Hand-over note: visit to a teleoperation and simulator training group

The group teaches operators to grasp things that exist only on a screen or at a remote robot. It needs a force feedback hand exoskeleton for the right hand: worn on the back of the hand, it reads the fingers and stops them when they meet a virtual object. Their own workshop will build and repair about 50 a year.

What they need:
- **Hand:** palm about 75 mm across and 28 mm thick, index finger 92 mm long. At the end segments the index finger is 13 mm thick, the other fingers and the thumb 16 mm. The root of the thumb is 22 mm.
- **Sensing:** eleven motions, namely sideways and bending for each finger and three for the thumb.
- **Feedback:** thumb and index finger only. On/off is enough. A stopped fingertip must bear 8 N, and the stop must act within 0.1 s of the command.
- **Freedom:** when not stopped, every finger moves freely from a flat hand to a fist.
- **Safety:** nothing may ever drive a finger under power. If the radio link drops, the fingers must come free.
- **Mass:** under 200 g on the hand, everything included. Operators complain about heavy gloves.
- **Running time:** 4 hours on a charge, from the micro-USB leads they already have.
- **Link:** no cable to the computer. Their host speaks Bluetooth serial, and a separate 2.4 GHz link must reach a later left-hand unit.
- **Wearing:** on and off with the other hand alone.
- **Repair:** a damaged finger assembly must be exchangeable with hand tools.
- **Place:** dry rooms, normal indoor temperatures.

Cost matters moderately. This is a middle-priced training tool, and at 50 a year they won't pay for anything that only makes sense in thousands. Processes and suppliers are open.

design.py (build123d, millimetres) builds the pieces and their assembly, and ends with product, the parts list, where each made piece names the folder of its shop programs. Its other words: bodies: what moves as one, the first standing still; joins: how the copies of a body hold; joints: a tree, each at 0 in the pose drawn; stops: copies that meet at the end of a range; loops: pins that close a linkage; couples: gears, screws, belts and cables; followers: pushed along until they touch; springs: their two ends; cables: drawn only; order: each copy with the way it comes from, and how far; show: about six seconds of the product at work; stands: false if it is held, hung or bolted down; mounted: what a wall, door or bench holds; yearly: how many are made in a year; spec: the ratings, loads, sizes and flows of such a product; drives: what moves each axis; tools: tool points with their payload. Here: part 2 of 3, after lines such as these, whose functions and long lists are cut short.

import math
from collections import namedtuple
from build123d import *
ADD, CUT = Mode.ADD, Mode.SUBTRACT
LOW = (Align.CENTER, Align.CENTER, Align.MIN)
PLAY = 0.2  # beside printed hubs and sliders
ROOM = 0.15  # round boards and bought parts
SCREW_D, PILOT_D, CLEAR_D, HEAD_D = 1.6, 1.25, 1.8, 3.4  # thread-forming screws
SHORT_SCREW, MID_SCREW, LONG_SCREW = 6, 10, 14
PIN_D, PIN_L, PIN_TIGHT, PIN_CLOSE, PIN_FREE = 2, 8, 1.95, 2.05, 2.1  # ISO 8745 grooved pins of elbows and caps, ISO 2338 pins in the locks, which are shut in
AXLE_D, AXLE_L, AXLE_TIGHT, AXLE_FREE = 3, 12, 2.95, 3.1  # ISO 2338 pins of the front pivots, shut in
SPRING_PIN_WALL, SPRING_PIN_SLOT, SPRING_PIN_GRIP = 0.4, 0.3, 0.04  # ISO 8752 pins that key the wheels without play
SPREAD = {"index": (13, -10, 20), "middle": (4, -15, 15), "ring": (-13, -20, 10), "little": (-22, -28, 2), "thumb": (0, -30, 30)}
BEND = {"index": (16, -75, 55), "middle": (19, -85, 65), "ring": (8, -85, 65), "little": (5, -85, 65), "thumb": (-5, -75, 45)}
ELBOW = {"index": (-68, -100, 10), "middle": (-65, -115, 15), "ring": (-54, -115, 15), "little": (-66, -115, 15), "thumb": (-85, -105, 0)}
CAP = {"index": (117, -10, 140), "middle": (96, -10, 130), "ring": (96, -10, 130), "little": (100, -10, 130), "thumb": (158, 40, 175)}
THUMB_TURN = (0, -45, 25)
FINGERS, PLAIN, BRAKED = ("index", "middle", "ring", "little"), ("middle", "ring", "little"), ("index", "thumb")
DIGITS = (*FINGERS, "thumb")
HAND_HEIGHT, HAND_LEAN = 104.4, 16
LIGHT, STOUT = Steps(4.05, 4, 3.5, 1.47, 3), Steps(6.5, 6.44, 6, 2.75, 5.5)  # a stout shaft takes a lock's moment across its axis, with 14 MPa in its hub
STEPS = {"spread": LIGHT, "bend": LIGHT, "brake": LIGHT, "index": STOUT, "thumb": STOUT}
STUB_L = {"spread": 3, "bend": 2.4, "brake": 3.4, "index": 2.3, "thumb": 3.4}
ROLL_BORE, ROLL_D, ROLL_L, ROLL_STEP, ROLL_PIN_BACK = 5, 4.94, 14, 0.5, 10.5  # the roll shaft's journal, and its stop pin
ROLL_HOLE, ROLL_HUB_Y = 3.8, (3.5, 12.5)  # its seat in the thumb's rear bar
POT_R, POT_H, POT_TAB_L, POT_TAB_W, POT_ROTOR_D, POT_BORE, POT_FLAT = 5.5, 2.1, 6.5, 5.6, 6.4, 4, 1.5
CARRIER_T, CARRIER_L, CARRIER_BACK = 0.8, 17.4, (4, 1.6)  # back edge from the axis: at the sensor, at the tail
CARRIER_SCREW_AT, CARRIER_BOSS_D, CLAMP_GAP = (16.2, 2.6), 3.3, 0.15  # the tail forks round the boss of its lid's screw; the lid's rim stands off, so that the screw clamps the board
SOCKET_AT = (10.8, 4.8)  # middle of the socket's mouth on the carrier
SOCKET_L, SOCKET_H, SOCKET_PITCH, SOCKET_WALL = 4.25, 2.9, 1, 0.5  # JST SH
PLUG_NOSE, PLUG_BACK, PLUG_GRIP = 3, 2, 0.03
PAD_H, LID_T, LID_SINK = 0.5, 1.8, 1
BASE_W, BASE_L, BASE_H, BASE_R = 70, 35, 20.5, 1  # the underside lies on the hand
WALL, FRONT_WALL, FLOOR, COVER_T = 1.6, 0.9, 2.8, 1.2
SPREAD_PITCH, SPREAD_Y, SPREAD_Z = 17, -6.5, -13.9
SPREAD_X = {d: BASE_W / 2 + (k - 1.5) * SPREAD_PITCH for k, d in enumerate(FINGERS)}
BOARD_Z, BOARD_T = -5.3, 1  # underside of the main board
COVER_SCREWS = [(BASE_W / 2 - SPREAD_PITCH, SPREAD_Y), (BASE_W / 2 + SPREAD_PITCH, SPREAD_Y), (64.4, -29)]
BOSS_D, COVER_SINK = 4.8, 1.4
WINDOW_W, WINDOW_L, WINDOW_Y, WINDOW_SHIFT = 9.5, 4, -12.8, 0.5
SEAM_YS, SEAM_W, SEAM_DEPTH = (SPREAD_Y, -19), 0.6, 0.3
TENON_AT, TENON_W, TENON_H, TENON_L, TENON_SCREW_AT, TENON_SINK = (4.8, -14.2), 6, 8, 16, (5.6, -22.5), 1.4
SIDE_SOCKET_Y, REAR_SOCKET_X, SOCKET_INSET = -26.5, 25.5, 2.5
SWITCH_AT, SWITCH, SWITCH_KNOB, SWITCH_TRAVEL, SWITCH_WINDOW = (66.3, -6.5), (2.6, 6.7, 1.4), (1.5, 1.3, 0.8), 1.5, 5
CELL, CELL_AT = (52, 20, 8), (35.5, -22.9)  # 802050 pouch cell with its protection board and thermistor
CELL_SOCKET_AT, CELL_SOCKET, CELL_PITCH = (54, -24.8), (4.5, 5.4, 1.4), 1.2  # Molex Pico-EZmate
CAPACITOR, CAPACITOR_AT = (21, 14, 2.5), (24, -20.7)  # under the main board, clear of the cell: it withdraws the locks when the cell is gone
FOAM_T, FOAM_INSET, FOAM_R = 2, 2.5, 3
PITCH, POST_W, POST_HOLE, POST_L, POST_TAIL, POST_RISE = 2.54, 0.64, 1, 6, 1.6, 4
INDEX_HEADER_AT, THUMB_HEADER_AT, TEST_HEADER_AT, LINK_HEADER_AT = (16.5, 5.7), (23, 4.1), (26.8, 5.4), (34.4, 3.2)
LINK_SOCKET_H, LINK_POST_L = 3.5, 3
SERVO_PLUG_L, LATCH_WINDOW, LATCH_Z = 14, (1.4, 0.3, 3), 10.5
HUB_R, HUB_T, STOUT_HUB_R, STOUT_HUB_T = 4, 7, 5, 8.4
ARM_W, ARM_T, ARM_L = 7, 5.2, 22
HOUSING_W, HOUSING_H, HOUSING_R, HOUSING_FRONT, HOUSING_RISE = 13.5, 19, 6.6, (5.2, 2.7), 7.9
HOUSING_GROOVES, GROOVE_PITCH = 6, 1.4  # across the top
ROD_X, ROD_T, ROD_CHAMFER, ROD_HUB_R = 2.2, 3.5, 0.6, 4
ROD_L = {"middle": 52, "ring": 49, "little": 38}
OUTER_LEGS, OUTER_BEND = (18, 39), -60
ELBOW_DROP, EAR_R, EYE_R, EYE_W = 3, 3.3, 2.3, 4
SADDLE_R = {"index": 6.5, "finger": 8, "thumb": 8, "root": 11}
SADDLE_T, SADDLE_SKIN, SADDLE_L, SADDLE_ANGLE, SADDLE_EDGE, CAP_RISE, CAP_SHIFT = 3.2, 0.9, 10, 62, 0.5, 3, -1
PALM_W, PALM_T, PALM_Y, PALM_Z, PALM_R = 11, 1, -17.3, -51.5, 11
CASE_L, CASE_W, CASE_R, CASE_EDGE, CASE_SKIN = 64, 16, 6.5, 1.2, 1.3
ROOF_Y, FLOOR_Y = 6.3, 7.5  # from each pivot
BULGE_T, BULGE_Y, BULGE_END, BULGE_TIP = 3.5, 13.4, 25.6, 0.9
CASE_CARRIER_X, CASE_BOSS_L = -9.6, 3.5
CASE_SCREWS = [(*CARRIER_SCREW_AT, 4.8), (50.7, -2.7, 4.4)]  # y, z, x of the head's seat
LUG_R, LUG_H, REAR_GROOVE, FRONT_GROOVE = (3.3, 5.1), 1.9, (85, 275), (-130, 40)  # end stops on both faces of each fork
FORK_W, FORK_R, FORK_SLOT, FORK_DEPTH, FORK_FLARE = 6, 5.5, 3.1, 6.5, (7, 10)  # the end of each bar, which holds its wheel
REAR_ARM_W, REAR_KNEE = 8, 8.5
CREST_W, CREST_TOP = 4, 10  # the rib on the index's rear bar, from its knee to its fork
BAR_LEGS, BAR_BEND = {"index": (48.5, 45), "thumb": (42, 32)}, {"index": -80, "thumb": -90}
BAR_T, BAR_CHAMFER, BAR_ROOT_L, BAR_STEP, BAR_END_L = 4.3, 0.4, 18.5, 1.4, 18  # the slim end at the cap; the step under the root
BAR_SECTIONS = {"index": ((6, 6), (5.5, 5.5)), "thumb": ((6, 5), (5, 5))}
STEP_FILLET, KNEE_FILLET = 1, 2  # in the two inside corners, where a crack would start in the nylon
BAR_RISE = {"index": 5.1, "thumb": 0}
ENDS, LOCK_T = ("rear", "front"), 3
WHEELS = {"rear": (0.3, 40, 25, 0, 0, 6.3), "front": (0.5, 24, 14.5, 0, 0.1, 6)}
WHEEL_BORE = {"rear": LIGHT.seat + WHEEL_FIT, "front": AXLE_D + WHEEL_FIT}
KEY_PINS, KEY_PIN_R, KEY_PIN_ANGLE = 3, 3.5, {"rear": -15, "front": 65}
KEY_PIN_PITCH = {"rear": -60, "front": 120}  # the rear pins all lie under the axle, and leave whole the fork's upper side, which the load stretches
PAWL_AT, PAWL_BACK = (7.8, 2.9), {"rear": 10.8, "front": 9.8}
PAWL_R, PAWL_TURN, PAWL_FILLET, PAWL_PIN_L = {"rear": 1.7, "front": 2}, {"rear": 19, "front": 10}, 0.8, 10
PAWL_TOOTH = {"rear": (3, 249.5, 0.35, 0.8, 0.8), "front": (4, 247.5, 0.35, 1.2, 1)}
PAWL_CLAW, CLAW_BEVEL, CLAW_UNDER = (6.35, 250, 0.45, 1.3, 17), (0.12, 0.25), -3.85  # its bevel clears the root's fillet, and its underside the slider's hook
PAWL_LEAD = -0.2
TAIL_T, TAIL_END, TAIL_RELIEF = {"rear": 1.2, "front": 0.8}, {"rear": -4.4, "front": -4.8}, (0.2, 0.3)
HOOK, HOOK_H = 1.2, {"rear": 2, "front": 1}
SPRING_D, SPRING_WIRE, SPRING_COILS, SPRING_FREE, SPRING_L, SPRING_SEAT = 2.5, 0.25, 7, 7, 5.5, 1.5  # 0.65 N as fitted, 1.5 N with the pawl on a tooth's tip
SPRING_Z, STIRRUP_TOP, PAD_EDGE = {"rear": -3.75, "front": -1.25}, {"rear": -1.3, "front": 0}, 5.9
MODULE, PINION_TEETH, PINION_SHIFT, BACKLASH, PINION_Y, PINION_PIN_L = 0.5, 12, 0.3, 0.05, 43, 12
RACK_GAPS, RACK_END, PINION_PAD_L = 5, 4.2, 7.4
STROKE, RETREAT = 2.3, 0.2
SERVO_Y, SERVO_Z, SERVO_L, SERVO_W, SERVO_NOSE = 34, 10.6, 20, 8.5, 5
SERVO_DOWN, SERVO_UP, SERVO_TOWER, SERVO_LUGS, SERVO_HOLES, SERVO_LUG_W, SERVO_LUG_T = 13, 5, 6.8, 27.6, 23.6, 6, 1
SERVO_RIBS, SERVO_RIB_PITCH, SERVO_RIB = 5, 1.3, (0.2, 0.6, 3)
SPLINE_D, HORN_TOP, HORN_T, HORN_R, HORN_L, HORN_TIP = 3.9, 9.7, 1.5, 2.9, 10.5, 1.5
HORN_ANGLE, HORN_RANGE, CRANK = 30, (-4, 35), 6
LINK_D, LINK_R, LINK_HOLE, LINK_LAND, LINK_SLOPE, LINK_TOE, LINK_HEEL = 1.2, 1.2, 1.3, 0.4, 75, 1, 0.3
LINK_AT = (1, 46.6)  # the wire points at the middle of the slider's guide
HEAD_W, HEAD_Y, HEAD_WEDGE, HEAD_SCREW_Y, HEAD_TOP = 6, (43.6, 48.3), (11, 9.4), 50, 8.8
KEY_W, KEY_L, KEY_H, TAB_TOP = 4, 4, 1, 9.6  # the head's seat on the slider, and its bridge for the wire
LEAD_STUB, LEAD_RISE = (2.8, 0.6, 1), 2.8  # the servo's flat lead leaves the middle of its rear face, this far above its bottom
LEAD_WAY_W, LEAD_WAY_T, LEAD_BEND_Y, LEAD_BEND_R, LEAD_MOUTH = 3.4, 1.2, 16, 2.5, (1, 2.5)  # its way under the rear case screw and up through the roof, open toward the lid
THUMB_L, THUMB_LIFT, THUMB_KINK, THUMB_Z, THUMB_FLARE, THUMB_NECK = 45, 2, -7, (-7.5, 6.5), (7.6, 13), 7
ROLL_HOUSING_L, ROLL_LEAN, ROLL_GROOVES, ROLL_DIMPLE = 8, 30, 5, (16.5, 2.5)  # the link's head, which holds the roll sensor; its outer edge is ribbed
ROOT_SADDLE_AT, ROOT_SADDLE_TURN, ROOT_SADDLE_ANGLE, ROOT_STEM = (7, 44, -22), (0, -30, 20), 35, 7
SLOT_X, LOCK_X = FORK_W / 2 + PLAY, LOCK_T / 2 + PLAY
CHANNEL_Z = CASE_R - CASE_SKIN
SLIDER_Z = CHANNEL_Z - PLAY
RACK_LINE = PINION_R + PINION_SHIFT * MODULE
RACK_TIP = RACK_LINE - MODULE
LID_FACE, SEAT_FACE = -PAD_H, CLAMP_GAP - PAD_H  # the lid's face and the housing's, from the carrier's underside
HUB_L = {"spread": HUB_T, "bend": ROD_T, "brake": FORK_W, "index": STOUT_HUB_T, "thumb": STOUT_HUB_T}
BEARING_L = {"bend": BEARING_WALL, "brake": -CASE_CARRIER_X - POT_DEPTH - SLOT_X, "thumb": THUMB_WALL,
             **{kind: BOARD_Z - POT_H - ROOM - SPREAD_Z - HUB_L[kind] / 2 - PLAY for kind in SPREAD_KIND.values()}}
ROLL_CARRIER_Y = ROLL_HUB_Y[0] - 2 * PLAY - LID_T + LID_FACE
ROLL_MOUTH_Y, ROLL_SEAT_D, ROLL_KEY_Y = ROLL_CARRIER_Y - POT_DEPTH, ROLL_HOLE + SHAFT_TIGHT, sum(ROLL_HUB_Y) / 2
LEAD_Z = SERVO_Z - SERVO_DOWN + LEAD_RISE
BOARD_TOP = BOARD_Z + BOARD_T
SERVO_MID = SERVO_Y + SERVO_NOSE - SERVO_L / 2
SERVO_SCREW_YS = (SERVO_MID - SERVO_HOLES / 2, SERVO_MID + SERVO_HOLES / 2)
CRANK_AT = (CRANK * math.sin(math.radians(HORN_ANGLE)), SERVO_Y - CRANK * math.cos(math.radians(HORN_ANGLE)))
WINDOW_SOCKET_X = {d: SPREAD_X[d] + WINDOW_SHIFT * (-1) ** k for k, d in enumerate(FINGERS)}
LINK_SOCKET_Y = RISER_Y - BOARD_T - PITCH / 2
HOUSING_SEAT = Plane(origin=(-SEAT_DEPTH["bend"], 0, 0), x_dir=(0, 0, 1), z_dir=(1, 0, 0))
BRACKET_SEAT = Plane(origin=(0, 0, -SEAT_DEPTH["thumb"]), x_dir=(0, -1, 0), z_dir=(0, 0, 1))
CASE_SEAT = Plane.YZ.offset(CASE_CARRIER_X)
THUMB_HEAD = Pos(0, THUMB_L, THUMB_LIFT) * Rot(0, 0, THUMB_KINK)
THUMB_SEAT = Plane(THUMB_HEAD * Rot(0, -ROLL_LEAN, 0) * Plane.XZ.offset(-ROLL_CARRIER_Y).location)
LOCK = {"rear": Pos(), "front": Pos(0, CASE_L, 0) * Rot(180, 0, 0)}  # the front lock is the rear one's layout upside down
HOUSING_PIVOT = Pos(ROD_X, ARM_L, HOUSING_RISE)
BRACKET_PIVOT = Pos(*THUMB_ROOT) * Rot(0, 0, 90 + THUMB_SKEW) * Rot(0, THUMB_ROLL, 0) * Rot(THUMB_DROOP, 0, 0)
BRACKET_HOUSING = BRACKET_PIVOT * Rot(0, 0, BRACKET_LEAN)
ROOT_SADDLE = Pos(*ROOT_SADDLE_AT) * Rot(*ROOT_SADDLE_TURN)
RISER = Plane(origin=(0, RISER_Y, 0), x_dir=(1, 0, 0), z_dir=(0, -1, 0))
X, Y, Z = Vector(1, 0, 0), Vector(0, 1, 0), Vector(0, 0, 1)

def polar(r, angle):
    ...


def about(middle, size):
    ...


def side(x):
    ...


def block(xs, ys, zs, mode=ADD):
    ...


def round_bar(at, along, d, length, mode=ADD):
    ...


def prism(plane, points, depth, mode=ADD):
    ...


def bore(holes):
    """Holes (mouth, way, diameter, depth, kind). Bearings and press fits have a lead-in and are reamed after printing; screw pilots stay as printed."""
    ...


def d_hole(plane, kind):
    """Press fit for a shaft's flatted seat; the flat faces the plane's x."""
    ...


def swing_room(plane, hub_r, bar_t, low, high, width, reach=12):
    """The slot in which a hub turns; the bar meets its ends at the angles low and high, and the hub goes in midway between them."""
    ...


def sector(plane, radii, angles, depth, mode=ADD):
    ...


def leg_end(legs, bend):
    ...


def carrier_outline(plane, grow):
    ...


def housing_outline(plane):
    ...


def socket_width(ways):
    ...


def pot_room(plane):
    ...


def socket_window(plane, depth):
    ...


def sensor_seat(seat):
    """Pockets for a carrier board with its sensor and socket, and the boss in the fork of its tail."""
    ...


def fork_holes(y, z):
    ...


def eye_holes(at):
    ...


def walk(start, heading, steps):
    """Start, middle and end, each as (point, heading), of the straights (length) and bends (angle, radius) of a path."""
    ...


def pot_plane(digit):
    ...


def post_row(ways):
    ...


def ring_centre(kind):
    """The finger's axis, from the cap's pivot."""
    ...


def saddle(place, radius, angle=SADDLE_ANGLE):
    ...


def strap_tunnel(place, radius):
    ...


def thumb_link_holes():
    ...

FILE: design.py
def make_thumb_link():
    """From its hub to the head, which holds the roll shaft and its sensor; the saddle under the head lies on the root of the thumb."""
    (low, top), (neck_end, flare_end), radius = THUMB_Z, THUMB_FLARE, SADDLE_R["root"]
    neck, hub, wide, face_y = THUMB_NECK / 2, STOUT_HUB_T / 2, HOUSING_R, ROLL_CARRIER_Y - SEAT_FACE
    end, head_low = THUMB_L + face_y - ROLL_HOUSING_L + 1, low - THUMB_LIFT
    with BuildPart() as link:
        with Locations(ROOT_SADDLE * Pos(0, 0, radius + 1.5)):
            Box(ROOT_STEM, SADDLE_L, ROOT_STEM, align=LOW)
        split(bisect_by=Plane.XY.offset(low + 1), keep=Keep.BOTTOM)
        with BuildPart():
            saddle(ROOT_SADDLE, radius, ROOT_SADDLE_ANGLE)
        with BuildPart():
            prism(Plane.XY.offset(low), [(neck, 0), (neck, neck_end), (wide, flare_end), (wide, end), (-wide, end), (-wide, flare_end), (-neck, neck_end), (-neck, 0)], top - low)
            prism(side(-wide), [(0, -hub), (neck_end, -hub), (flare_end, low), (end, low), (end, top), (flare_end, top), (neck_end, hub), (0, hub)], 2 * wide, Mode.INTERSECT)
        Cylinder(STOUT_HUB_R, STOUT_HUB_T)
        with Locations(THUMB_HEAD):
            block(about(0, 2 * wide - 2 * ROOM), (face_y - ROLL_HOUSING_L, face_y), (head_low, 0))
        extrude(housing_outline(THUMB_SEAT.offset(SEAT_FACE)), amount=ROLL_HOUSING_L, dir=THUMB_SEAT.z_dir)
        for k in range(ROLL_GROOVES):
            sector(THUMB_SEAT.offset(CARRIER_T + ROOM + k * GROOVE_PITCH - SEAM_W / 2), (wide - SEAM_DEPTH, wide + 1), (90, 180 - ROLL_LEAN), SEAM_W, CUT)
        round_bar(THUMB_SEAT.from_local_coords((ROLL_DIMPLE[0], wide, ROLL_DIMPLE[1])), -THUMB_SEAT.y_dir, PIN_D, SEAM_DEPTH, CUT)
        strap_tunnel(ROOT_SADDLE, radius)
        sensor_seat(THUMB_SEAT)
        # The roll shaft's pin swings in a slot of the underside, which keeps the shaft in and stops it at both ends
        slot = Plane(THUMB_HEAD * Plane(origin=(0, ROLL_MOUTH_Y - ROLL_PIN_BACK, 0), x_dir=-Z, z_dir=Y).location)
        swing_room(slot, PIN_D / 2, PIN_D, *SPREAD["thumb"][1:], PIN_D + 2 * ROOM, reach=-head_low)
        d_hole(Plane(origin=(0, 0, 0), x_dir=Y, z_dir=Z), "thumb")
        bore(thumb_link_holes())
    return link.part


# ---------------------------------------------------------------- Brake unit


def toothed_disc(module, teeth, pressure, shift, backlash, tip, bore_d, first=0):
    """Involute teeth, as a hob cuts them in a blank of this tip radius."""
    pitch_r, pressure = module * teeth / 2, math.radians(pressure)
    base, root = pitch_r * math.cos(pressure), pitch_r + (shift - 1.25) * module
    foot = max(base, root - module / 4)
    involute = lambda r: math.tan(a := math.acos(min(base / r, 1))) - a
    thick = module * (math.pi / 2 + 2 * shift * math.tan(pressure)) - backlash
    half = lambda r: math.degrees(thick / (2 * pitch_r) + involute(pitch_r) - involute(r))
    with BuildSketch() as disc:
        Circle(root)
        with BuildSketch(mode=Mode.PRIVATE) as tooth:
            with BuildLine():
                for way in (1, -1):
                    ThreePointArc(*[polar(r, way * half(r)) for r in (foot, (foot + tip) / 2, tip)])
                ThreePointArc(polar(tip, half(tip)), (tip, 0), polar(tip, -half(tip)))
                Polyline(polar(foot, half(foot)), (0, 0), polar(foot, -half(foot)))
            make_face()
        with PolarLocations(0, teeth, start_angle=first):
            add(tooth.sketch)
        Circle(bore_d / 2, mode=CUT)
    return disc.sketch


def key_pin_places(end, first=0):
    return [polar(KEY_PIN_R, first + k * KEY_PIN_PITCH[end]) for k in range(KEY_PINS)]


def lock_wheel(end):
    with BuildPart() as wheel:
        extrude(toothed_disc(*WHEELS[end], WHEEL_BORE[end], first=180 / WHEELS[end][1]), amount=LOCK_T, dir=Z)
        for at in key_pin_places(end):
            round_bar(at, Z, PIN_D, LOCK_T, CUT)
    return wheel.part


def make_rear_wheel():
    return lock_wheel("rear")


def make_front_wheel():
    return lock_wheel("front")


def loaded_flank(reach, aim, lead, length, start=0):
    """Three points of its arc, from the tip backward."""
    centre = polar(lead, aim + 90)
    return [centre + (polar(reach, aim) - centre).rotate(Axis.Z, math.degrees(along / reach)) for along in (start, (start + length) / 2, length)]


def claw_outline(face, tail_root):
    """From the tooth's flank round the claw, and over the slider's hook to the tail; gives the corners to round: two in the notch, and the one that leads the hook in."""
    reach, aim, tip_w, flank_l, wedge = PAWL_CLAW
    flank, toe, under = loaded_flank(reach, aim, -PAWL_LEAD, flank_l, CLAW_BEVEL[1]), polar(reach + tip_w, aim), CLAW_UNDER - PAWL_AT[1]
    back, relief = polar(1, aim + 90 - wedge), tail_root - X * PAWL_FILLET
    spur = relief + polar(PAWL_FILLET, 180 - math.degrees(math.asin((under - relief.Y) / PAWL_FILLET)))
    Line(face, flank[-1])
    ThreePointArc(*flank)
    Polyline(flank[0], polar(reach + CLAW_BEVEL[0], aim), toe, toe + back * (under - toe.Y) / back.Y, spur)
    ThreePointArc(spur, relief + Y * PAWL_FILLET, tail_root)
    return [face, flank[-1], spur]


def pawl(end):
    """Withdrawn, with the origin on its pivot. The slider's spring pushes on the tail's back, and its hook draws the tail's front."""
    (reach, aim, tip_w, flank_l, throat), hub = PAWL_TOOTH[end], PAWL_R[end]
    (tip, middle, face), heel = loaded_flank(reach, aim, PAWL_LEAD, flank_l), polar(reach - tip_w, aim)
    neck = polar(hub, aim - math.degrees(math.acos((heel.length**2 + (hub + throat) ** 2 - throat**2) / (2 * heel.length * (hub + throat)))))
    spine, foot = PAWL_BACK[end] - PAWL_AT[0], TAIL_END[end] - PAWL_AT[1]
    tail, crank = spine - TAIL_T[end], round(spine - hub, 3)
    shoulder = [(spine, -crank), tangent((spine, -crank), Vector(), 1, hub)] if crank else [(hub, 0)]
    tail_root = Vector(tail, face.Y if end == "rear" else HOOK_H[end] - SLIDER_Z - PLAY - PAWL_AT[1])
    with BuildPart() as lever:
        with BuildSketch() as outline:
            with BuildLine():
                Polyline(tail_root, (tail, foot + TAIL_RELIEF[1]), (tail + TAIL_RELIEF[0], foot), (spine, foot), *shoulder)
                ThreePointArc(shoulder[-1], (-hub, 0), neck)
                RadiusArc(neck, heel, throat)
                Line(heel, tip)
                ThreePointArc(tip, middle, face)
                if end == "rear":
                    Line(face, tail_root)
                    corners = [tail_root]
                else:
                    corners = claw_outline(face, tail_root)
            make_face()
            fillet([outline.vertices().sort_by_distance(corner)[0] for corner in corners], PAWL_FILLET)
            Circle(PIN_FREE / 2, mode=CUT)
        extrude(amount=LOCK_T)
    return lever.part


def make_rear_pawl():
    return pawl("rear")


def make_front_pawl():
    return pawl("front")


def make_pawl_spring():
    with BuildPart() as spring:
        Cylinder(SPRING_D / 2, SPRING_L, align=LOW)
        Cylinder(SPRING_D / 2 - SPRING_WIRE, SPRING_L, align=LOW, mode=CUT)
    return spring.part


def tangent(point, centre, way, radius=FORK_R):
    """Where a line from this point touches a rim; way 1: on the left, seen from the centre."""
    away = Vector(*point) - centre
    return centre + polar(radius, math.degrees(math.atan2(away.Y, away.X) + way * math.acos(radius / away.length)))


def fork(pivot, stop_angles):
    """The round end of a bar, with its stop lugs; the slot for the wheel is cut afterwards."""
    round_bar(pivot.offset(-FORK_W / 2).origin, X, 2 * FORK_R, FORK_W)
    sector(pivot.offset(-FORK_W / 2 - LUG_H), LUG_R, stop_angles, FORK_W + 2 * LUG_H)


def key_pin_holes(end, y=0, z=0):
    return [(Vector(FORK_W / 2, y + at.X, z + at.Y), -X, PIN_D, FORK_W, "press") for at in key_pin_places(end, KEY_PIN_ANGLE[end])]


def rear_bar_holes(digit):
    roll_seat = [(Vector(0, ROLL_HUB_Y[0], 0), Y, ROLL_HOLE, ROLL_HUB_Y[1] - ROLL_HUB_Y[0] + 0.5, "press"), *fork_holes(ROLL_KEY_Y, 0)]
    return key_pin_holes("rear", ARM_L, BAR_RISE[digit]) + (roll_seat if digit == "thumb" else [])


def rear_bar(digit):
    """The index's bar swivels on its hub; the thumb's is pressed and pinned on the end of the roll shaft."""
    rise, (_, low, high) = BAR_RISE[digit], BEND[digit]
    pivot, centre = Plane(origin=(0, ARM_L, rise), x_dir=Y, z_dir=X), Vector(ARM_L, rise)
    under, over = (REAR_KNEE, -HUB_T / 2), (REAR_KNEE, HUB_T / 2)
    root = [(ROLL_HUB_Y[0], HUB_T / 2)] if digit == "thumb" else [(STOUT_HUB_R, STOUT_HUB_T / 2), (0, STOUT_HUB_T / 2)]
    with BuildPart() as bar:
        prism(side(-REAR_ARM_W / 2), [under, tangent(under, centre, 1), tangent(over, centre, -1), over, *root, *[(y, -z) for y, z in reversed(root)]], REAR_ARM_W)
        for x in (-REAR_ARM_W / 2, FORK_W / 2):
            round_bar((x, ARM_L, rise), X, 2 * math.hypot(CASE_R + PLAY, FORK_R), (REAR_ARM_W - FORK_W) / 2, CUT)
        if digit == "index":
            Cylinder(STOUT_HUB_R, STOUT_HUB_T)
            block(about(0, CREST_W), (REAR_KNEE, ARM_L), (0, CREST_TOP))
            d_hole(Plane.XY, "index")
        fork(pivot, (REAR_GROOVE[0] + high, REAR_GROOVE[1] + low))
        round_bar((-FORK_SLOT / 2, ARM_L, rise), X, 2 * FORK_DEPTH, FORK_SLOT, CUT)
        d_hole(Plane(origin=pivot.origin, x_dir=-Y, z_dir=X), "brake")
        bore(rear_bar_holes(digit))
    return bar.part


def make_index_rear_bar():
    return rear_bar("index")


def make_thumb_rear_bar():
    return rear_bar("thumb")


def bent_bar_holes(digit):
    return [(Vector(FORK_W / 2, 0, 0), -X, AXLE_TIGHT, FORK_W, "press"), *key_pin_holes("front")] + eye_holes(leg_end(BAR_LEGS[digit], BAR_BEND[digit]))


def bar_section(at, heading, width, depth, mitre=1):
    x, z, dx, dz = width / 2, mitre * depth / 2, BAR_CHAMFER, mitre * BAR_CHAMFER
    way = polar(1, heading)
    with BuildSketch(Plane(origin=(0, at.X, at.Y), x_dir=X, z_dir=(0, way.X, way.Y))) as section:
        Polygon((x, z - dz), (x - dx, z), (dx - x, z), (-x, z - dz), (-x, dz - z), (dx - x, -z), (x - dx, -z), (x, dz - z), align=None)
    return section.sketch


def bent_bar(digit):
    legs, bend, (_, low, high) = BAR_LEGS[digit], BAR_BEND[digit], ELBOW[digit]
    end, mitre, (root, knee) = leg_end(legs, bend), 1 / math.cos(math.radians(bend / 2)), BAR_SECTIONS[digit]
    start, corner, slim = Vector(BAR_ROOT_L, 0), Vector(legs[0], 0), end - polar(BAR_END_L, bend)
    inside = [start + polar(root[1] / 2, -90), corner + polar(mitre * knee[1] / 2, bend / 2 - 90), slim + polar(BAR_T / 2, bend - 90)]
    with BuildPart() as bar:
        loft([bar_section(start, 0, *root), bar_section(corner, bend / 2, *knee, mitre), bar_section(slim, bend, EYE_W, BAR_T), bar_section(end, bend, EYE_W, BAR_T)], ruled=True)
        with BuildSketch(Plane.YZ):
            with BuildLine():
                crook = FilletPolyline(*inside, radius=KNEE_FILLET, mode=Mode.PRIVATE).edges().filter_by(GeomType.CIRCLE)[0]
                add(crook)
                Polyline(crook @ 0, corner, crook @ 1)
            make_face()
        extrude(amount=knee[0] / 2 - 1.5 * BAR_CHAMFER, both=True)
        under, over = (FORK_FLARE[0], -root[1] / 2 - BAR_STEP), (FORK_FLARE[1], root[1] / 2)
        prism(side(-FORK_W / 2), [tangent(under, Vector(), -1), under, (BAR_ROOT_L, under[1]), (BAR_ROOT_L, over[1]), over, tangent(over, Vector(), 1)], FORK_W)
        fillet(bar.edges().sort_by_distance((0, BAR_ROOT_L, -root[1] / 2))[0], STEP_FILLET)
        round_bar((-EYE_W / 2, end.X, end.Y), X, 2 * EYE_R, EYE_W)
        fork(Plane.YZ, (FRONT_GROOVE[0] - low, FRONT_GROOVE[1] - high))
        block(about(0, FORK_SLOT), about(0, 2 * FORK_DEPTH), about(0, 2 * FORK_DEPTH), CUT)
        bore(bent_bar_holes(digit))
    return bar.part


def make_index_bent_bar():
    return bent_bar("index")


def make_thumb_bent_bar():
    return bent_bar("thumb")


def case_outline(x):
    with BuildSketch(side(x)) as outline:
        with Locations((CASE_L / 2, 0)):
            SlotCenterToCenter(CASE_L, 2 * CASE_R)
    return outline.sketch


def servo_pocket():
    block(about(0, SERVO_W + 2 * ROOM), about(SERVO_MID, SERVO_L + 2 * ROOM), (SERVO_Z - SERVO_DOWN - ROOM, SERVO_Z), CUT)


def lead_way():
    """The servo and its lead are laid in from the side. The mouth takes a lead that leaves higher or lower, and the lid shuts the way."""
    xs, pocket = (-LEAD_WAY_W / 2, SLOT_X), SERVO_MID - SERVO_L / 2 - ROOM
    block(xs, (pocket - LEAD_MOUTH[0], pocket), (STIRRUP_TOP["rear"], LEAD_MOUTH[1]), CUT)
    block(xs, (LEAD_BEND_Y, pocket), about(LEAD_Z, LEAD_WAY_T), CUT)
    sector(Plane(origin=(xs[0], LEAD_BEND_Y, LEAD_Z + LEAD_BEND_R), x_dir=Y, z_dir=X), about(LEAD_BEND_R, LEAD_WAY_T), (180, 270), xs[1] - xs[0], CUT)
    block(xs, about(LEAD_BEND_Y - LEAD_BEND_R, LEAD_WAY_T), (LEAD_Z + LEAD_BEND_R, CASE_R), CUT)


def key_span(grow=0):
    return about(HEAD_SCREW_Y, KEY_L + 2 * grow)


def stop_grooves():
    """In both cheeks; their ends stop the lugs of the forks."""
    for y, angles in ((0, REAR_GROOVE), (CASE_L, FRONT_GROOVE)):
        sector(Plane(origin=(-SLOT_X - LUG_H, y, 0), x_dir=Y, z_dir=X), (LUG_R[0] - PLAY, LUG_R[1] + PLAY), angles, 2 * (SLOT_X + LUG_H), CUT)


def cheek_pads(way):
    """Pads on a cheek, beside the pawls and the pinion: they carry the pins, and the sliders run on their edges."""
    xs = (way * LOCK_X, way * SLOT_X)
    for end in ENDS:
        with Locations(LOCK[end]):
            block(xs, (PAD_EDGE, PAWL_BACK[end] + PLAY), (STIRRUP_TOP[end] + PLAY, SLIDER_Z))
    block(xs, about(PINION_Y, PINION_PAD_L), about(0, 2 * (RACK_TIP - PLAY)))


def pawl_pivot(end, x=0):
    return (LOCK[end] * Pos(x, *PAWL_AT)).position


def case_holes():
    (y, z, seat), mouth = CASE_SCREWS[1], lambda y: Vector(-SLOT_X, y, 0)
    return [
        (mouth(0), -X, LIGHT.bore, CASE_W / 2 - SLOT_X, "ream"),
        (mouth(CASE_L), -X, AXLE_FREE, AXLE_L / 2 - SLOT_X + 0.3, "ream"),
        (Vector(-LOCK_X, PINION_Y, 0), -X, PIN_TIGHT, PINION_PIN_L / 2 - LOCK_X, "press"),
        *[(pawl_pivot(end, -LOCK_X), -X, PIN_TIGHT, PAWL_PIN_L / 2 - LOCK_X, "press") for end in ENDS],
        (Vector(SLOT_X, y, z), -X, PILOT_D, SLOT_X - seat + SHORT_SCREW + 0.8, "pilot"),
        *[(Vector(0, y, SERVO_Z), -Z, PILOT_D, SHORT_SCREW, "pilot") for y in SERVO_SCREW_YS],
    ]

def make_brake_case():
    """The deep half: one cheek with roof, floor, the posts behind the pawls and the servo's seat."""
    outer, across = -CASE_W / 2, (-SLOT_X, SLOT_X)
    post_ends = {"rear": SERVO_MID, "front": CASE_L - PINION_Y - RACK_END - RETREAT - PLAY}
    with BuildPart() as case:
        extrude(case_outline(outer), amount=CASE_W / 2 - SLOT_X, dir=X)
        fillet(case.faces().sort_by(Axis.X)[0].edges(), CASE_EDGE)
        round_bar((outer, 0, 0), X, 2 * CASE_R, 2 * CASE_EDGE)
        block((outer, outer + 2 * CASE_EDGE), (0, BULGE_END), (-CASE_R, CASE_R))
        block(across, (ROOF_Y, CASE_L - ROOF_Y), (CHANNEL_Z, CASE_R))
        block(across, (FLOOR_Y, CASE_L - FLOOR_Y), (-CASE_R, -CHANNEL_Z))
        for end in ENDS:
            with Locations(LOCK[end]):
                block(across, (PAWL_BACK[end] + 2 * PLAY, post_ends[end]), (STIRRUP_TOP[end] + PLAY, CHANNEL_Z))
                block((-SLOT_X, -LOCK_X), (FLOOR_Y, post_ends[end]), (STIRRUP_TOP[end] + PLAY, CHANNEL_Z))
        cheek_pads(-1)
        block(across, about(SERVO_MID, SERVO_LUGS + 0.4), (CASE_R, SERVO_Z))
        servo_pocket()
        lead_way()
        block((-KEY_W / 2 - PLAY, SLOT_X), (key_span(PLAY)[0] - RETREAT, key_span(PLAY)[1] + STROKE), (CHANNEL_Z, CASE_R), CUT)
        stop_grooves()
        # The carrier's tail is clamped on a ledge beside its socket
        block((CASE_CARRIER_X + CARRIER_T, outer), (SOCKET_AT[0], CARRIER_L), (-CARRIER_BACK[1], POT_R))
        pot_room(CASE_SEAT.offset(CARRIER_T))
        socket_window(CASE_SEAT, CARRIER_T + SOCKET_H + ROOM)
        y, z, _ = CASE_SCREWS[0]
        round_bar((outer + CASE_BOSS_L + 2 * CLAMP_GAP, y, z), -X, CARRIER_BOSS_D + 2 * ROOM, CASE_W, CUT)
        round_bar((outer, y, z), X, CLEAR_D, CASE_W, CUT)
        bore(case_holes())
    return case.part


def case_lid_holes():
    mouth = lambda y: Vector(SLOT_X, y, 0)
    return [
        (mouth(0), X, LIGHT.stub_bore, STUB_L["brake"] + 0.1, "ream"),
        (mouth(CASE_L), X, AXLE_FREE, AXLE_L / 2 - SLOT_X + 0.3, "ream"),
        (Vector(LOCK_X, PINION_Y, 0), X, PIN_FREE, PINION_PIN_L / 2 - LOCK_X + 0.3, "ream"),
        *[(pawl_pivot(end, LOCK_X), X, PIN_FREE, PAWL_PIN_L / 2 - LOCK_X + 0.3, "ream") for end in ENDS],
    ]


def make_case_lid():
    with BuildPart() as lid:
        extrude(case_outline(SLOT_X), amount=CASE_W / 2 - SLOT_X, dir=X)
        fillet(lid.faces().sort_by(Axis.X)[-1].edges(), CASE_EDGE)
        stop_grooves()
        cheek_pads(1)
        servo_pocket()
        for y, z, seat in CASE_SCREWS:
            round_bar((seat, y, z), X, HEAD_D, CASE_W, CUT)
            round_bar((SLOT_X, y, z), X, CLEAR_D, CASE_W, CUT)
        bore(case_lid_holes())
    return lid.part


def sensor_cover_holes():
    y, z, seat = CASE_SCREWS[0]
    mouth = CASE_BOSS_L - CASE_W / 2
    return [(Vector(mouth, y, z), -X, PILOT_D, mouth - seat + LONG_SCREW + 0.5, "pilot")]


def make_sensor_cover():
    """The floor of its pocket bears on the carrier."""
    cheek = -CASE_W / 2
    inner, outer = cheek - CLAMP_GAP, cheek - BULGE_T
    with BuildPart() as cover:
        extrude(case_outline(outer), amount=inner - outer, dir=X)
        fillet(cover.faces().sort_by(Axis.X)[0].edges(), CASE_EDGE)
        prism(Plane.XY.offset(-CASE_R), [(outer, BULGE_Y), (inner - BULGE_TIP, BULGE_END), (inner, BULGE_END), (inner, 2 * CASE_L), (outer, 2 * CASE_L)], 2 * CASE_R, CUT)
        extrude(carrier_outline(CASE_SEAT, ROOM), amount=BULGE_T, dir=X, mode=CUT)
        socket_window(CASE_SEAT.offset(CARRIER_T - ROOM), BULGE_T)
        round_bar((CASE_CARRIER_X, *CARRIER_SCREW_AT), X, CARRIER_BOSS_D, cheek + CASE_BOSS_L - CASE_CARRIER_X)
        bore(sensor_cover_holes())
    return cover.part


def rack_gap_outlines(way):
    """Module 0.5 rack teeth that point toward the pinion; way 1: the upper rack."""
    slope, half = math.tan(math.radians(20)), (math.pi * MODULE / 2 + BACKLASH) / 2
    mouth, root = half + MODULE * slope, half - 1.25 * MODULE * slope
    near, far = way * RACK_TIP, way * (RACK_LINE + 1.25 * MODULE)
    middles = [PINION_Y + (k - RACK_GAPS // 2) * math.pi * MODULE for k in range(RACK_GAPS)]
    return [[(y - mouth, near), (y - root, far), (y + root, far), (y + mouth, near)] for y in middles]


def rack_gaps(way):
    for gap in rack_gap_outlines(way):
        prism(side(-FORK_W / 2), gap, FORK_W, CUT)


def slider_body(end, rail_end):
    """A rail that ends in a stirrup round the pawl's tail. The spring is caught in the stirrup, so the servo feels it only while the pawl is held back."""
    back, top, low = PAWL_BACK[end], STIRRUP_TOP[end], -SLIDER_Z
    hook, seat = back - TAIL_T[end] - HOOK, back + SPRING_L + SPRING_SEAT
    outline = [(hook, low), (rail_end, low), (rail_end, -RACK_TIP), (seat, -RACK_TIP), (seat, top), (hook + 1, top), (hook, -RACK_TIP)]
    prism(Plane(LOCK[end] * side(-FORK_W / 2).location), outline, FORK_W)
    with Locations(LOCK[end]):
        block(about(0, 2 * LOCK_X), (hook + HOOK, back + STROKE + 2 * PLAY), (low, top), CUT)
        block(about(0, 2 * LOCK_X), (hook, back), (low + HOOK_H[end], top), CUT)
        block(about(0, SPRING_D + 2 * ROOM), (back, back + SPRING_L), about(SPRING_Z[end], SPRING_D + 2 * ROOM), CUT)


def make_rear_slider():
    with BuildPart() as slider:
        slider_body("rear", PINION_Y + RACK_END)
        rack_gaps(-1)
    return slider.part


def make_front_slider():
    top = CASE_R + PLAY + KEY_H
    with BuildPart() as slider:
        slider_body("front", CASE_L - PINION_Y + RACK_GAPS // 2 * math.pi * MODULE)
        block(about(0, KEY_W), key_span(), (SLIDER_Z, top))
        rack_gaps(1)
        round_bar((0, HEAD_SCREW_Y, top), -Z, PILOT_D, SHORT_SCREW, CUT)
    return slider.part


def wire_eye(at):
    """A hole for the wire, countersunk from both sides so that a bend can be threaded through; at: its top."""
    sink = (HORN_T - LINK_LAND) / 2
    round_bar(at, -Z, LINK_HOLE, HORN_T, CUT)
    with Locations(*[Pos(at[0], at[1], at[2] - HORN_T / 2) * Rot(turn, 0, 0) * Pos(0, 0, LINK_LAND / 2) for turn in (0, 180)]):
        Cone(LINK_HOLE / 2, LINK_HOLE / 2 + sink, sink, align=LOW, mode=CUT)


def make_slider_head():
    low, nose_y, (x, y) = CASE_R + PLAY, key_span(1.1)[1], LINK_AT
    with BuildPart() as head:
        prism(side(-HEAD_W / 2), [(HEAD_Y[0], low), (nose_y, low), (nose_y, HEAD_TOP), (HEAD_Y[1], HEAD_TOP), (HEAD_Y[1], HEAD_WEDGE[1]), (HEAD_Y[0], HEAD_WEDGE[0])], HEAD_W)
        fillet(head.edges().filter_by(Axis.Z).group_by(Axis.Y)[-1], 1.5)
        # The wire hooks round a bridge between two notches
        notch = about(x, LINK_HOLE + HORN_T - LINK_LAND)
        block(notch, HEAD_Y, (TAB_TOP, HEAD_WEDGE[0]), CUT)
        block(notch, (HEAD_Y[0], y + 2 * PLAY), (low, TAB_TOP - HORN_T), CUT)
        wire_eye((x, y, TAB_TOP))
        block(about(0, KEY_W + 2 * ROOM), key_span(ROOM), (low, low + KEY_H), CUT)
        round_bar((0, HEAD_SCREW_Y, low), Z, CLEAR_D, HEAD_TOP - low, CUT)
    return head.part


def make_pinion():
    with BuildPart() as pinion:
        extrude(toothed_disc(MODULE, PINION_TEETH, 20, PINION_SHIFT, BACKLASH, RACK_LINE + MODULE, PIN_CLOSE), amount=LOCK_T, dir=Z)
    return pinion.part


def link_path():
    """A Z bend in the horn, along the servo, and down to a hook round the head's bridge; in (y, z) from the crank pin."""
    under, span = (HORN_T + LINK_LAND) / 2 + LINK_R, math.dist(CRANK_AT, LINK_AT)
    start = (-LINK_TOE - LINK_R, SERVO_Z + HORN_TOP - under)
    steps = [LINK_TOE, (90, LINK_R), LINK_LAND, (-90, LINK_R), 0, (-LINK_SLOPE, LINK_R), 0, (LINK_SLOPE, LINK_R), LINK_HEEL, (-90, LINK_R), LINK_LAND, (-90, LINK_R), LINK_TOE]
    steps[6] = (walk(start, 0, steps)[-1][2][0].Y - TAB_TOP + under) / math.sin(math.radians(LINK_SLOPE))
    steps[4] = span - LINK_R - LINK_TOE - walk(start, 0, steps)[-1][2][0].X
    return start, 0, steps


def make_wire_link():
    legs = walk(*link_path())
    with BuildPart() as link:
        with BuildLine() as path:
            for marks in legs:
                a, b, c = ((0, p.X, p.Y) for p, _ in marks)
                Line(a, c) if marks[0][1] == marks[2][1] else ThreePointArc(a, b, c)
        with BuildSketch(Plane(origin=(0, *link_path()[0]), z_dir=Y)):
            Circle(LINK_D / 2)
        sweep(path=path.line)
    return link.part


# ---------------------------------------------------------------- Bought parts


def make_servo():
    """Origin on the output's axis, under the lugs."""
    mid = SERVO_MID - SERVO_Y
    with BuildPart() as servo:
        block(about(0, SERVO_W), about(mid, SERVO_L), (-SERVO_DOWN, SERVO_UP))
        fillet(servo.edges().filter_by(Axis.Z), 0.6)
        with BuildSketch(Plane.XY.offset(SERVO_UP / 2)):
            with Locations((0, mid)):
                Rectangle(SERVO_W + 1, SERVO_L + 1)
                RectangleRounded(SERVO_W - 0.4, SERVO_L - 0.4, 0.4, mode=CUT)
        extrude(amount=0.25, mode=CUT)
        with BuildSketch():
            with Locations((0, mid)):
                RectangleRounded(SERVO_LUG_W, SERVO_LUGS, 0.8)
            with Locations(*[(0, y - SERVO_Y) for y in SERVO_SCREW_YS]):
                Circle(CLEAR_D / 2, mode=CUT)
        extrude(amount=SERVO_LUG_T)
        for k in range(SERVO_RIBS):
            block(about(0, SERVO_W + 2 * SERVO_RIB[0]), about(mid + (k - SERVO_RIBS // 2) * SERVO_RIB_PITCH, SERVO_RIB[1]), (-SERVO_RIB[2], 0))
        block(about(0, LEAD_STUB[0]), (mid - SERVO_L / 2 - LEAD_STUB[1], mid), about(LEAD_Z - SERVO_Z, LEAD_STUB[2]))
        round_bar((0, 0, SERVO_UP), Z, SERVO_W - 0.4, SERVO_TOWER - SERVO_UP)
        round_bar((0, -SERVO_W / 2, SERVO_UP), Z, SERVO_W / 2, (SERVO_TOWER - SERVO_UP) * 0.7)
        round_bar((0, 0, SERVO_TOWER), -Z, SPLINE_D + 0.1, 3, CUT)
    return servo.part


def make_servo_output():
    with BuildPart() as output:
        round_bar((0, 0, SERVO_TOWER - 3), Z, SPLINE_D, HORN_TOP - HORN_T - SERVO_TOWER + 3)
        round_bar((0, 0, HORN_TOP - HORN_T), Z, SCREW_D, HORN_T / 2)
        round_bar((0, 0, HORN_TOP), -Z, 2.8, HORN_T / 2)
        for xs, ys in (((-0.9, 0.9), (-0.2, 0.2)), ((-0.2, 0.2), (-0.9, 0.9))):
            block(xs, ys, (HORN_TOP - 0.4, HORN_TOP), CUT)
    return output.part


def make_servo_horn():
    reach = HORN_L - HORN_TIP
    with BuildPart() as horn:
        round_bar((0, 0, SERVO_TOWER + 0.3), Z, 2 * HORN_R, HORN_TOP - SERVO_TOWER - 0.3)
        prism(Plane.XY.offset(HORN_TOP - HORN_T), [(HORN_R - 0.6, 0), (0.6 - HORN_R, 0), (-HORN_TIP, -reach), (HORN_TIP, -reach)], HORN_T)
        round_bar((0, -reach, HORN_TOP), -Z, 2 * HORN_TIP, HORN_T)
        wire_eye((0, -CRANK, HORN_TOP))  # the horn's inner hole, opened out for the wire
        round_bar((0, -reach, HORN_TOP), -Z, 0.9, HORN_T, CUT)
        round_bar((0, 0, HORN_TOP - HORN_T), -Z, SPLINE_D, 3, CUT)
        round_bar((0, 0, HORN_TOP), -Z, SCREW_D, HORN_T, CUT)
        round_bar((0, 0, HORN_TOP), -Z, 3, HORN_T / 2, CUT)
    return horn.part


def make_sensor():
    with BuildPart() as sensor:
        with BuildSketch():
            Circle(POT_R)
            Rectangle(POT_TAB_L, POT_TAB_W, align=(Align.MIN, Align.CENTER))
            Circle(POT_ROTOR_D / 2 + 0.05, mode=CUT)
        extrude(amount=POT_H)
    return sensor.part


def make_sensor_rotor():
    with BuildPart() as rotor:
        with BuildSketch(Plane.XY.offset(0.1)):
            Circle(POT_BORE / 2)
            with Locations((POT_FLAT, 0)):
                Rectangle(POT_BORE, POT_BORE, align=(Align.MIN, Align.CENTER), mode=CUT)
        hole = extrude(amount=POT_H - 0.2, mode=Mode.PRIVATE)
        round_bar((0, 0, 0.1), Z, POT_ROTOR_D, POT_H - 0.2)
        add(hole, mode=CUT)
    return rotor.part


def plug_nose(ways, mode):
    """The pocket lies off the middle, so that a plug goes in one way only."""
    block(about(0, socket_width(ways) - 2 * SOCKET_WALL + PLUG_GRIP * (mode == ADD)), (-PLUG_NOSE, 0), (2 * SOCKET_WALL, SOCKET_H - SOCKET_WALL), mode)


def make_socket(ways):
    """Origin in the mouth, on the board; the mouth faces +y."""
    with BuildPart() as socket:
        block(about(0, socket_width(ways)), (-SOCKET_L, 0), (0, SOCKET_H))
        plug_nose(ways, CUT)
    return socket.part


def make_plug(ways):
    with BuildPart() as plug:
        block(about(0, socket_width(ways)), (0, PLUG_BACK), (0.1, SOCKET_H))
        plug_nose(ways, ADD)
    return plug.part


def make_header(ways, length=POST_L, turned=False):
    """A row of posts along x, on the board at z = 0; turned posts bend toward +y above the bar."""
    with BuildPart() as header:
        block(about(0, ways * PITCH), about(0, PITCH), (0, PITCH))
        for x in post_row(ways):
            block(about(x, POST_W), about(0, POST_W), (-POST_TAIL, POST_RISE + POST_W / 2 if turned else PITCH + length))
            if turned:
                block(about(x, POST_W), (0, PITCH / 2 + length), about(POST_RISE, POST_W))
    return header.part


def make_link_header():
    """Right-angle header whose bar lies on the board; its posts point to -y."""
    bar = (-POST_RISE, PITCH - POST_RISE)
    with BuildPart() as header:
        block(about(0, 4 * PITCH), bar, (0, PITCH))
        for x in post_row(4):
            block(about(x, POST_W), about(0, POST_W), (-POST_TAIL, (PITCH + POST_W) / 2))
            block(about(x, POST_W), (bar[0] - LINK_POST_L, 0), about(PITCH / 2, POST_W))
    return header.part


def make_link_socket():
    with BuildPart() as socket:
        block(about(0, 4 * PITCH), about(0, PITCH), (0, LINK_SOCKET_H))
        for x in post_row(4):
            block(about(x, POST_W), about(0, POST_W), (-POST_TAIL, 0))
            block(about(x, POST_W - PLUG_GRIP), about(0, POST_W - PLUG_GRIP), (LINK_SOCKET_H - LINK_POST_L - 0.1, LINK_SOCKET_H), CUT)
    return socket.part


def make_servo_plug():
    """JR plug, keyed by two bevelled edges; it goes on along -z."""
    with BuildPart() as plug:
        Box(3 * PITCH, PITCH, SERVO_PLUG_L, align=LOW)
        chamfer(plug.edges().filter_by(Axis.Z).group_by(Axis.Y)[0], 0.5)
        for x in post_row(3):
            block(about(x, POST_W - PLUG_GRIP), about(0, POST_W - PLUG_GRIP), (0, POST_L + 0.5), CUT)
            block(about(x, LATCH_WINDOW[0]), (-PITCH / 2, LATCH_WINDOW[1] - PITCH / 2), about(LATCH_Z, LATCH_WINDOW[2]), CUT)
    return plug.part


def make_cell():
    with BuildPart() as cell:
        Box(*CELL, align=LOW)
        fillet(cell.edges().filter_by(Axis.X), 1.5)
    return cell.part


def cell_plug_body(mode):
    block((0.7 - CELL_SOCKET[0] / 2, CELL_SOCKET[0] / 2), about(0, CELL_SOCKET[1] - 1 + PLUG_GRIP * (mode == ADD)), (0.3, CELL_SOCKET[2] + 0.15), mode)


def make_cell_socket():
    with BuildPart() as socket:
        Box(*CELL_SOCKET, align=LOW)
        cell_plug_body(CUT)
    return socket.part


def make_cell_plug():
    with BuildPart() as plug:
        cell_plug_body(ADD)
    return plug.part


def make_capacitor():
    with BuildPart() as capacitor:
        Box(*CAPACITOR, align=LOW)
    return capacitor.part


def switch_knob(travel, mode):
    block((0, SWITCH[0] / 2 + SWITCH_KNOB[0]), (-(SWITCH_TRAVEL + SWITCH_KNOB[1]) / 2, travel + (SWITCH_KNOB[1] - SWITCH_TRAVEL) / 2), about(SWITCH[2] / 2, SWITCH_KNOB[2]), mode)


def make_switch():
    with BuildPart() as switch:
        Box(*SWITCH, align=LOW)
        switch_knob(SWITCH_TRAVEL, CUT)
    return switch.part


def make_switch_knob():
    with BuildPart() as knob:
        switch_knob(0, ADD)
    return knob.part


def make_screw(length):
    with BuildPart() as screw:
        with BuildSketch(Plane.XZ):
            r = SCREW_D / 2
            Polygon((0, 1.33), (1.05, 1.33), (1.5, 0.77), (1.5, 0), (r, 0), (r, 1.28 - length), (0.15, -length), (0, -length), align=None)
        revolve(axis=Axis.Z)
        for xs, ys in (((-0.8, 0.8), (-0.2, 0.2)), ((-0.2, 0.2), (-0.8, 0.8))):
            block(xs, ys, (0.6, 1.33), CUT)
    return screw.part


def make_pin(d, length):
    with BuildPart() as pin:
        Cylinder(d / 2, length, align=LOW)
        chamfer(pin.edges().filter_by(GeomType.CIRCLE), d / 10)
    return pin.part


def make_spring_pin(d, length):
    """Slotted, and drawn as it stands in its hole."""
    with BuildPart() as pin:
        add(make_pin(d + SPRING_PIN_GRIP, length))
        Cylinder(d / 2 - SPRING_PIN_WALL, length, align=LOW, mode=CUT)
        block((0, d), about(0, SPRING_PIN_SLOT), (0, length), CUT)
    return pin.part


def make_grooved_pin(d, length):
    """Three grooves run over half the length; the ridges beside them, which bite into the nylon, aren't drawn"""
    with BuildPart() as pin:
        add(make_pin(d, length))
        with Locations((0, 0, length / 2)):
            with PolarLocations(d / 2, 3):
                Box(0.15 * d, 0.15 * d, length / 2, rotation=(0, 0, 45), align=LOW, mode=CUT)
    return pin.part


# ---------------------------------------------------------------- Frames of the bodies, as worn

HAND = Pos(0, 0, HAND_HEIGHT) * Rot(0, -HAND_LEAN, 0) * Plane(origin=(0, 0, 0), x_dir=Y, z_dir=X).location
ALONG_X = Plane.YZ.location
F = {"base": HAND, "switch": HAND * Pos(*SWITCH_AT, BOARD_TOP), "thumb link": HAND * BRACKET_PIVOT * Rot(0, 0, THUMB_TURN[0])}
for d in DIGITS:
    F[f"{d} swivel"] = F["thumb link"] * THUMB_HEAD * Rot(0, SPREAD[d][0], 0) if d == "thumb" else HAND * Pos(SPREAD_X[d], SPREAD_Y, SPREAD_Z) * Rot(0, 0, SPREAD[d][0])
    if d in BRAKED:
        case = F[f"{d} case"] = F[f"{d} swivel"] * Pos(0, ARM_L, BAR_RISE[d]) * Rot(BEND[d][0], 0, 0)
        F[f"{d} bar"] = case * Pos(0, CASE_L, 0) * Rot(ELBOW[d][0], 0, 0)
        F[f"{d} horn"] = case * Pos(0, SERVO_Y, SERVO_Z) * Rot(0, 0, HORN_ANGLE)
        F[f"{d} wire"] = case * Pos(*CRANK_AT, 0) * Rot(0, 0, math.degrees(math.atan2(CRANK_AT[0] - LINK_AT[0], LINK_AT[1] - CRANK_AT[1])))
        F[f"{d} pinion"] = case * Pos(0, PINION_Y, 0)
        for end in ENDS:
            F[f"{d} {end} slider"], F[f"{d} {end} pawl"] = case, case * LOCK[end] * Pos(0, *PAWL_AT)
        legs, bend = BAR_LEGS[d], BAR_BEND[d]
    else:
        F[f"{d} rod"] = F[f"{d} swivel"] * HOUSING_PIVOT * Rot(BEND[d][0], 0, 0)
        F[f"{d} bar"] = F[f"{d} rod"] * Pos(0, ROD_L[d], -ELBOW_DROP) * Rot(ELBOW[d][0], 0, 0)
        legs, bend = OUTER_LEGS, OUTER_BEND
    F[f"{d} cap"] = F[f"{d} bar"] * Pos(0, legs[0], 0) * Rot(bend, 0, 0) * Pos(0, legs[1], 0) * Rot(CAP[d][0], 0, 0)


def on(body, place=Pos()):
    return body, F[body] * place


def screwed(at, way):
    """A screw whose head bears at this point and whose tip points this way."""
    return Plane(origin=at, z_dir=-Vector(way)).location


ON_CARRIER = Pos(0, 0, CARRIER_T)
LID_SCREW = Pos(*CARRIER_SCREW_AT, LID_FACE - LID_T + LID_SINK) * Rot(180, 0, 0)
PIN_ACROSS, IN_LOCK = Pos(-PIN_L / 2, 0, 0) * ALONG_X, Pos(-LOCK_T / 2, 0, 0) * ALONG_X
HOUSINGS = [on(f"{d} swivel", HOUSING_PIVOT * HOUSING_SEAT.location) for d in PLAIN] + [on("base", BRACKET_HOUSING * BRACKET_SEAT.location)]
CARRIERS = HOUSINGS + [on("thumb link", THUMB_SEAT.location)] + [on(f"{d} case", CASE_SEAT.location) for d in BRAKED]
CARRIER_SOCKETS = [(b, f * Pos(*SOCKET_AT, CARRIER_T)) for b, f in CARRIERS]
# A sensor's dead band lies where the flat faces its tabs: no flat comes within 25 degrees of them.
SHAFTS = {
    "bend": [on(f"{d} rod", Plane(origin=(ROD_T / 2, 0, 0), x_dir=Y, z_dir=-X).location) for d in PLAIN],
    "thumb": [on("thumb link", Plane(origin=(0, 0, STOUT_HUB_T / 2), x_dir=Y, z_dir=-Z).location)],
    "roll": [on("thumb swivel", Plane(origin=(0, ROLL_MOUTH_Y, 0), x_dir=-X, z_dir=Y).location)],
    "brake": [on(f"{d} swivel", Plane(origin=(FORK_W / 2, ARM_L, BAR_RISE[d]), x_dir=-Y, z_dir=-X).location) for d in BRAKED],
    "index": [on("index swivel", Pos(0, 0, -STOUT_HUB_T / 2))],
    "spread": [on(f"{d} swivel", Pos(0, 0, -HUB_T / 2)) for d in PLAIN],
}
ROTOR_Z = {"roll": ROOM, **{kind: HUB_L[kind] + PLAY + BEARING_L[kind] + ROOM for kind in STEPS}}
FORKS = {"rear": [on(f"{d} swivel", Pos(0, ARM_L, BAR_RISE[d]) * Rot(KEY_PIN_ANGLE["rear"], 0, 0)) for d in BRAKED], "front": [on(f"{d} bar", Rot(KEY_PIN_ANGLE["front"], 0, 0)) for d in BRAKED]}
LOCKS = [(d, end) for end in ENDS for d in BRAKED]
WINDOW_SOCKETS = [on("base", Pos(x, WINDOW_Y + SOCKET_H / 2, BOARD_TOP + SOCKET_L) * Rot(90, 0, 0)) for x in WINDOW_SOCKET_X.values()]
SIDE_SOCKET = on("base", Pos(SOCKET_INSET, SIDE_SOCKET_Y, BOARD_Z) * Rot(0, 0, 90) * Rot(0, 180, 0))
REAR_SOCKET = on("base", Pos(REAR_SOCKET_X, SOCKET_INSET - BASE_L, BOARD_Z) * Rot(180, 0, 0))
CELL_PLACE = on("base", Pos(*CELL_SOCKET_AT, BOARD_Z) * Rot(180, 0, 0))
INDEX_HEADER = RISER.location * Pos(*INDEX_HEADER_AT, 0) * Rot(180, 0, 0)
THUMB_HEADER = RISER.location * Pos(*THUMB_HEADER_AT, BOARD_T) * Rot(0, 0, 90)
HEADERS = {"Link": RISER.location * Pos(*LINK_HEADER_AT, BOARD_T), "Index servo": INDEX_HEADER, "Thumb servo": THUMB_HEADER,
           "Test": RISER.location * Pos(*TEST_HEADER_AT, BOARD_T) * Rot(0, 0, 90)}
SERVO_PLUGS = [on("base", INDEX_HEADER * Pos(0, 0, PITCH)), on("base", THUMB_HEADER * Pos(0, PITCH / 2, POST_RISE) * Rot(-90, 0, 0))]

# Each piece's copies, as (body, place)
AT = {
    "Base": [on("base")],
    "Cover": [on("base")],
    "Hand pad": [on("base", Pos(BASE_W / 2, -BASE_L / 2, -BASE_H - FOAM_T))],
    "Palm strap": [on("base", Pos(0, PALM_Y, 0))],
    "Hook tab": [on("base", Pos(0, PALM_Y, 0))],
    "Main board": [on("base", Pos(0, 0, BOARD_Z))],
    "Servo board": [on("base", RISER.location)],
    "Cell": [on("base", Pos(*CELL_AT, FLOOR - BASE_H))],
    "Cell socket": [CELL_PLACE],
    "Cell plug": [CELL_PLACE],
    "Capacitor": [on("base", Pos(*CAPACITOR_AT, BOARD_Z) * Rot(180, 0, 0))],
    "Power switch": [on("base", Pos(*SWITCH_AT, BOARD_TOP))],
    "Power switch knob": [on("switch")],
    "Switch slider": [on("switch")],
    "Link socket": [on("base", Pos(LINK_HEADER_AT[0], LINK_SOCKET_Y, BOARD_TOP))],
    **{f"{name} header": [on("base", place)] for name, place in HEADERS.items()},
    "Servo plug": SERVO_PLUGS,
    "Window socket": WINDOW_SOCKETS,
    "Board plug": WINDOW_SOCKETS + [REAR_SOCKET],
    "Side socket": [SIDE_SOCKET],
    "Side plug": [SIDE_SOCKET],
    "Sensor board": CARRIERS,
    "Sensor socket": CARRIER_SOCKETS + [REAR_SOCKET],
    "Sensor plug": CARRIER_SOCKETS,
    "Angle sensor": [(b, f * ON_CARRIER) for b, f in CARRIERS] + [on("base", pot_plane(d).location) for d in FINGERS],
    "Angle sensor rotor": [(b, f * Pos(0, 0, ROTOR_Z[kind])) for kind, places in SHAFTS.items() for b, f in places],
    **{f"{kind.title()} shaft": places for kind, places in SHAFTS.items()},
    "Sensor housing": [on(f"{d} swivel") for d in PLAIN],
    "Housing lid": HOUSINGS,
    "Middle rod": [on("middle rod")],
    "Ring rod": [on("ring rod")],
    "Little rod": [on("little rod")],
    "Outer rod": [on(f"{d} bar") for d in PLAIN],
    "Index cap": [on("index cap")],
    "Finger cap": [on(f"{d} cap") for d in PLAIN],
    "Thumb cap": [on("thumb cap")],
    "Index strap": [on("index cap", ring_centre("index"))],
    "Finger strap": [on(f"{d} cap", ring_centre("finger")) for d in PLAIN],
    "Thumb strap": [on("thumb cap", ring_centre("thumb"))],
    "Thumb bracket": [on("base")],
    "Thumb link": [on("thumb link")],
    "Thumb lid": [on("thumb link", THUMB_SEAT.location)],
    "Thumb root strap": [on("thumb link", ROOT_SADDLE)],
    "Index rear bar": [on("index swivel")],
    "Thumb rear bar": [on("thumb swivel")],
    "Index bent bar": [on("index bar")],
    "Thumb bent bar": [on("thumb bar")],
    "Brake case": [on(f"{d} case") for d in BRAKED],
    "Case lid": [on(f"{d} case") for d in BRAKED],
    "Sensor cover": [on(f"{d} case") for d in BRAKED],
    "Rear slider": [on(f"{d} rear slider") for d in BRAKED],
    "Front slider": [on(f"{d} front slider") for d in BRAKED],
    "Slider head": [on(f"{d} front slider") for d in BRAKED],
    **{f"{end.title()} wheel": [(b, f * IN_LOCK) for b, f in FORKS[end]] for end in ENDS},
    **{f"{end.title()} pawl": [on(f"{d} {end} pawl", IN_LOCK) for d in BRAKED] for end in ENDS},
    "Pawl spring": [on(f"{d} {end} slider", LOCK[end] * Pos(0, PAWL_BACK[end], SPRING_Z[end]) * Rot(-90, 0, 0)) for d, end in LOCKS],
    "Pinion": [on(f"{d} pinion", IN_LOCK) for d in BRAKED],
    "Wire link": [on(f"{d} wire") for d in BRAKED],
    "Servo": [on(f"{d} case", Pos(0, SERVO_Y, SERVO_Z)) for d in BRAKED],
    "Servo output": [on(f"{d} horn") for d in BRAKED],
    "Servo horn": [on(f"{d} horn") for d in BRAKED],
    "Front pin": [on(f"{d} bar", Pos(-AXLE_L / 2, 0, 0) * ALONG_X) for d in BRAKED],
    "Pinion pin": [on(f"{d} case", Pos(-PINION_PIN_L / 2, PINION_Y, 0) * ALONG_X) for d in BRAKED],
    "Pawl pin": [on(f"{d} case", Pos(pawl_pivot(end, -PAWL_PIN_L / 2)) * ALONG_X) for d, end in LOCKS],
    "Key pin": [(b, f * Pos(-FORK_W / 2, at.X, at.Y) * ALONG_X) for end in ENDS for b, f in FORKS[end] for at in key_pin_places(end)],
    "Elbow pin": [on(f"{d} rod", Pos(0, ROD_L[d], -ELBOW_DROP) * PIN_ACROSS) for d in PLAIN],
    "Cap pin": [on(f"{d} cap", PIN_ACROSS) for d in DIGITS],
    "Roll key pin": [on("thumb swivel", Pos(0, ROLL_KEY_Y, 0) * PIN_ACROSS)],
    "Roll stop pin": [on("thumb swivel", Pos(0, ROLL_MOUTH_Y - ROLL_PIN_BACK, ROLL_D / 2 - ROLL_STEP) * Rot(180, 0, 0))],

    "Cover screw": [on("base", Pos(x, y, -COVER_SINK)) for x, y in COVER_SCREWS],
    "Bracket screw": [on("base", screwed((*TENON_SCREW_AT, TENON_SINK - BASE_H), Z))],
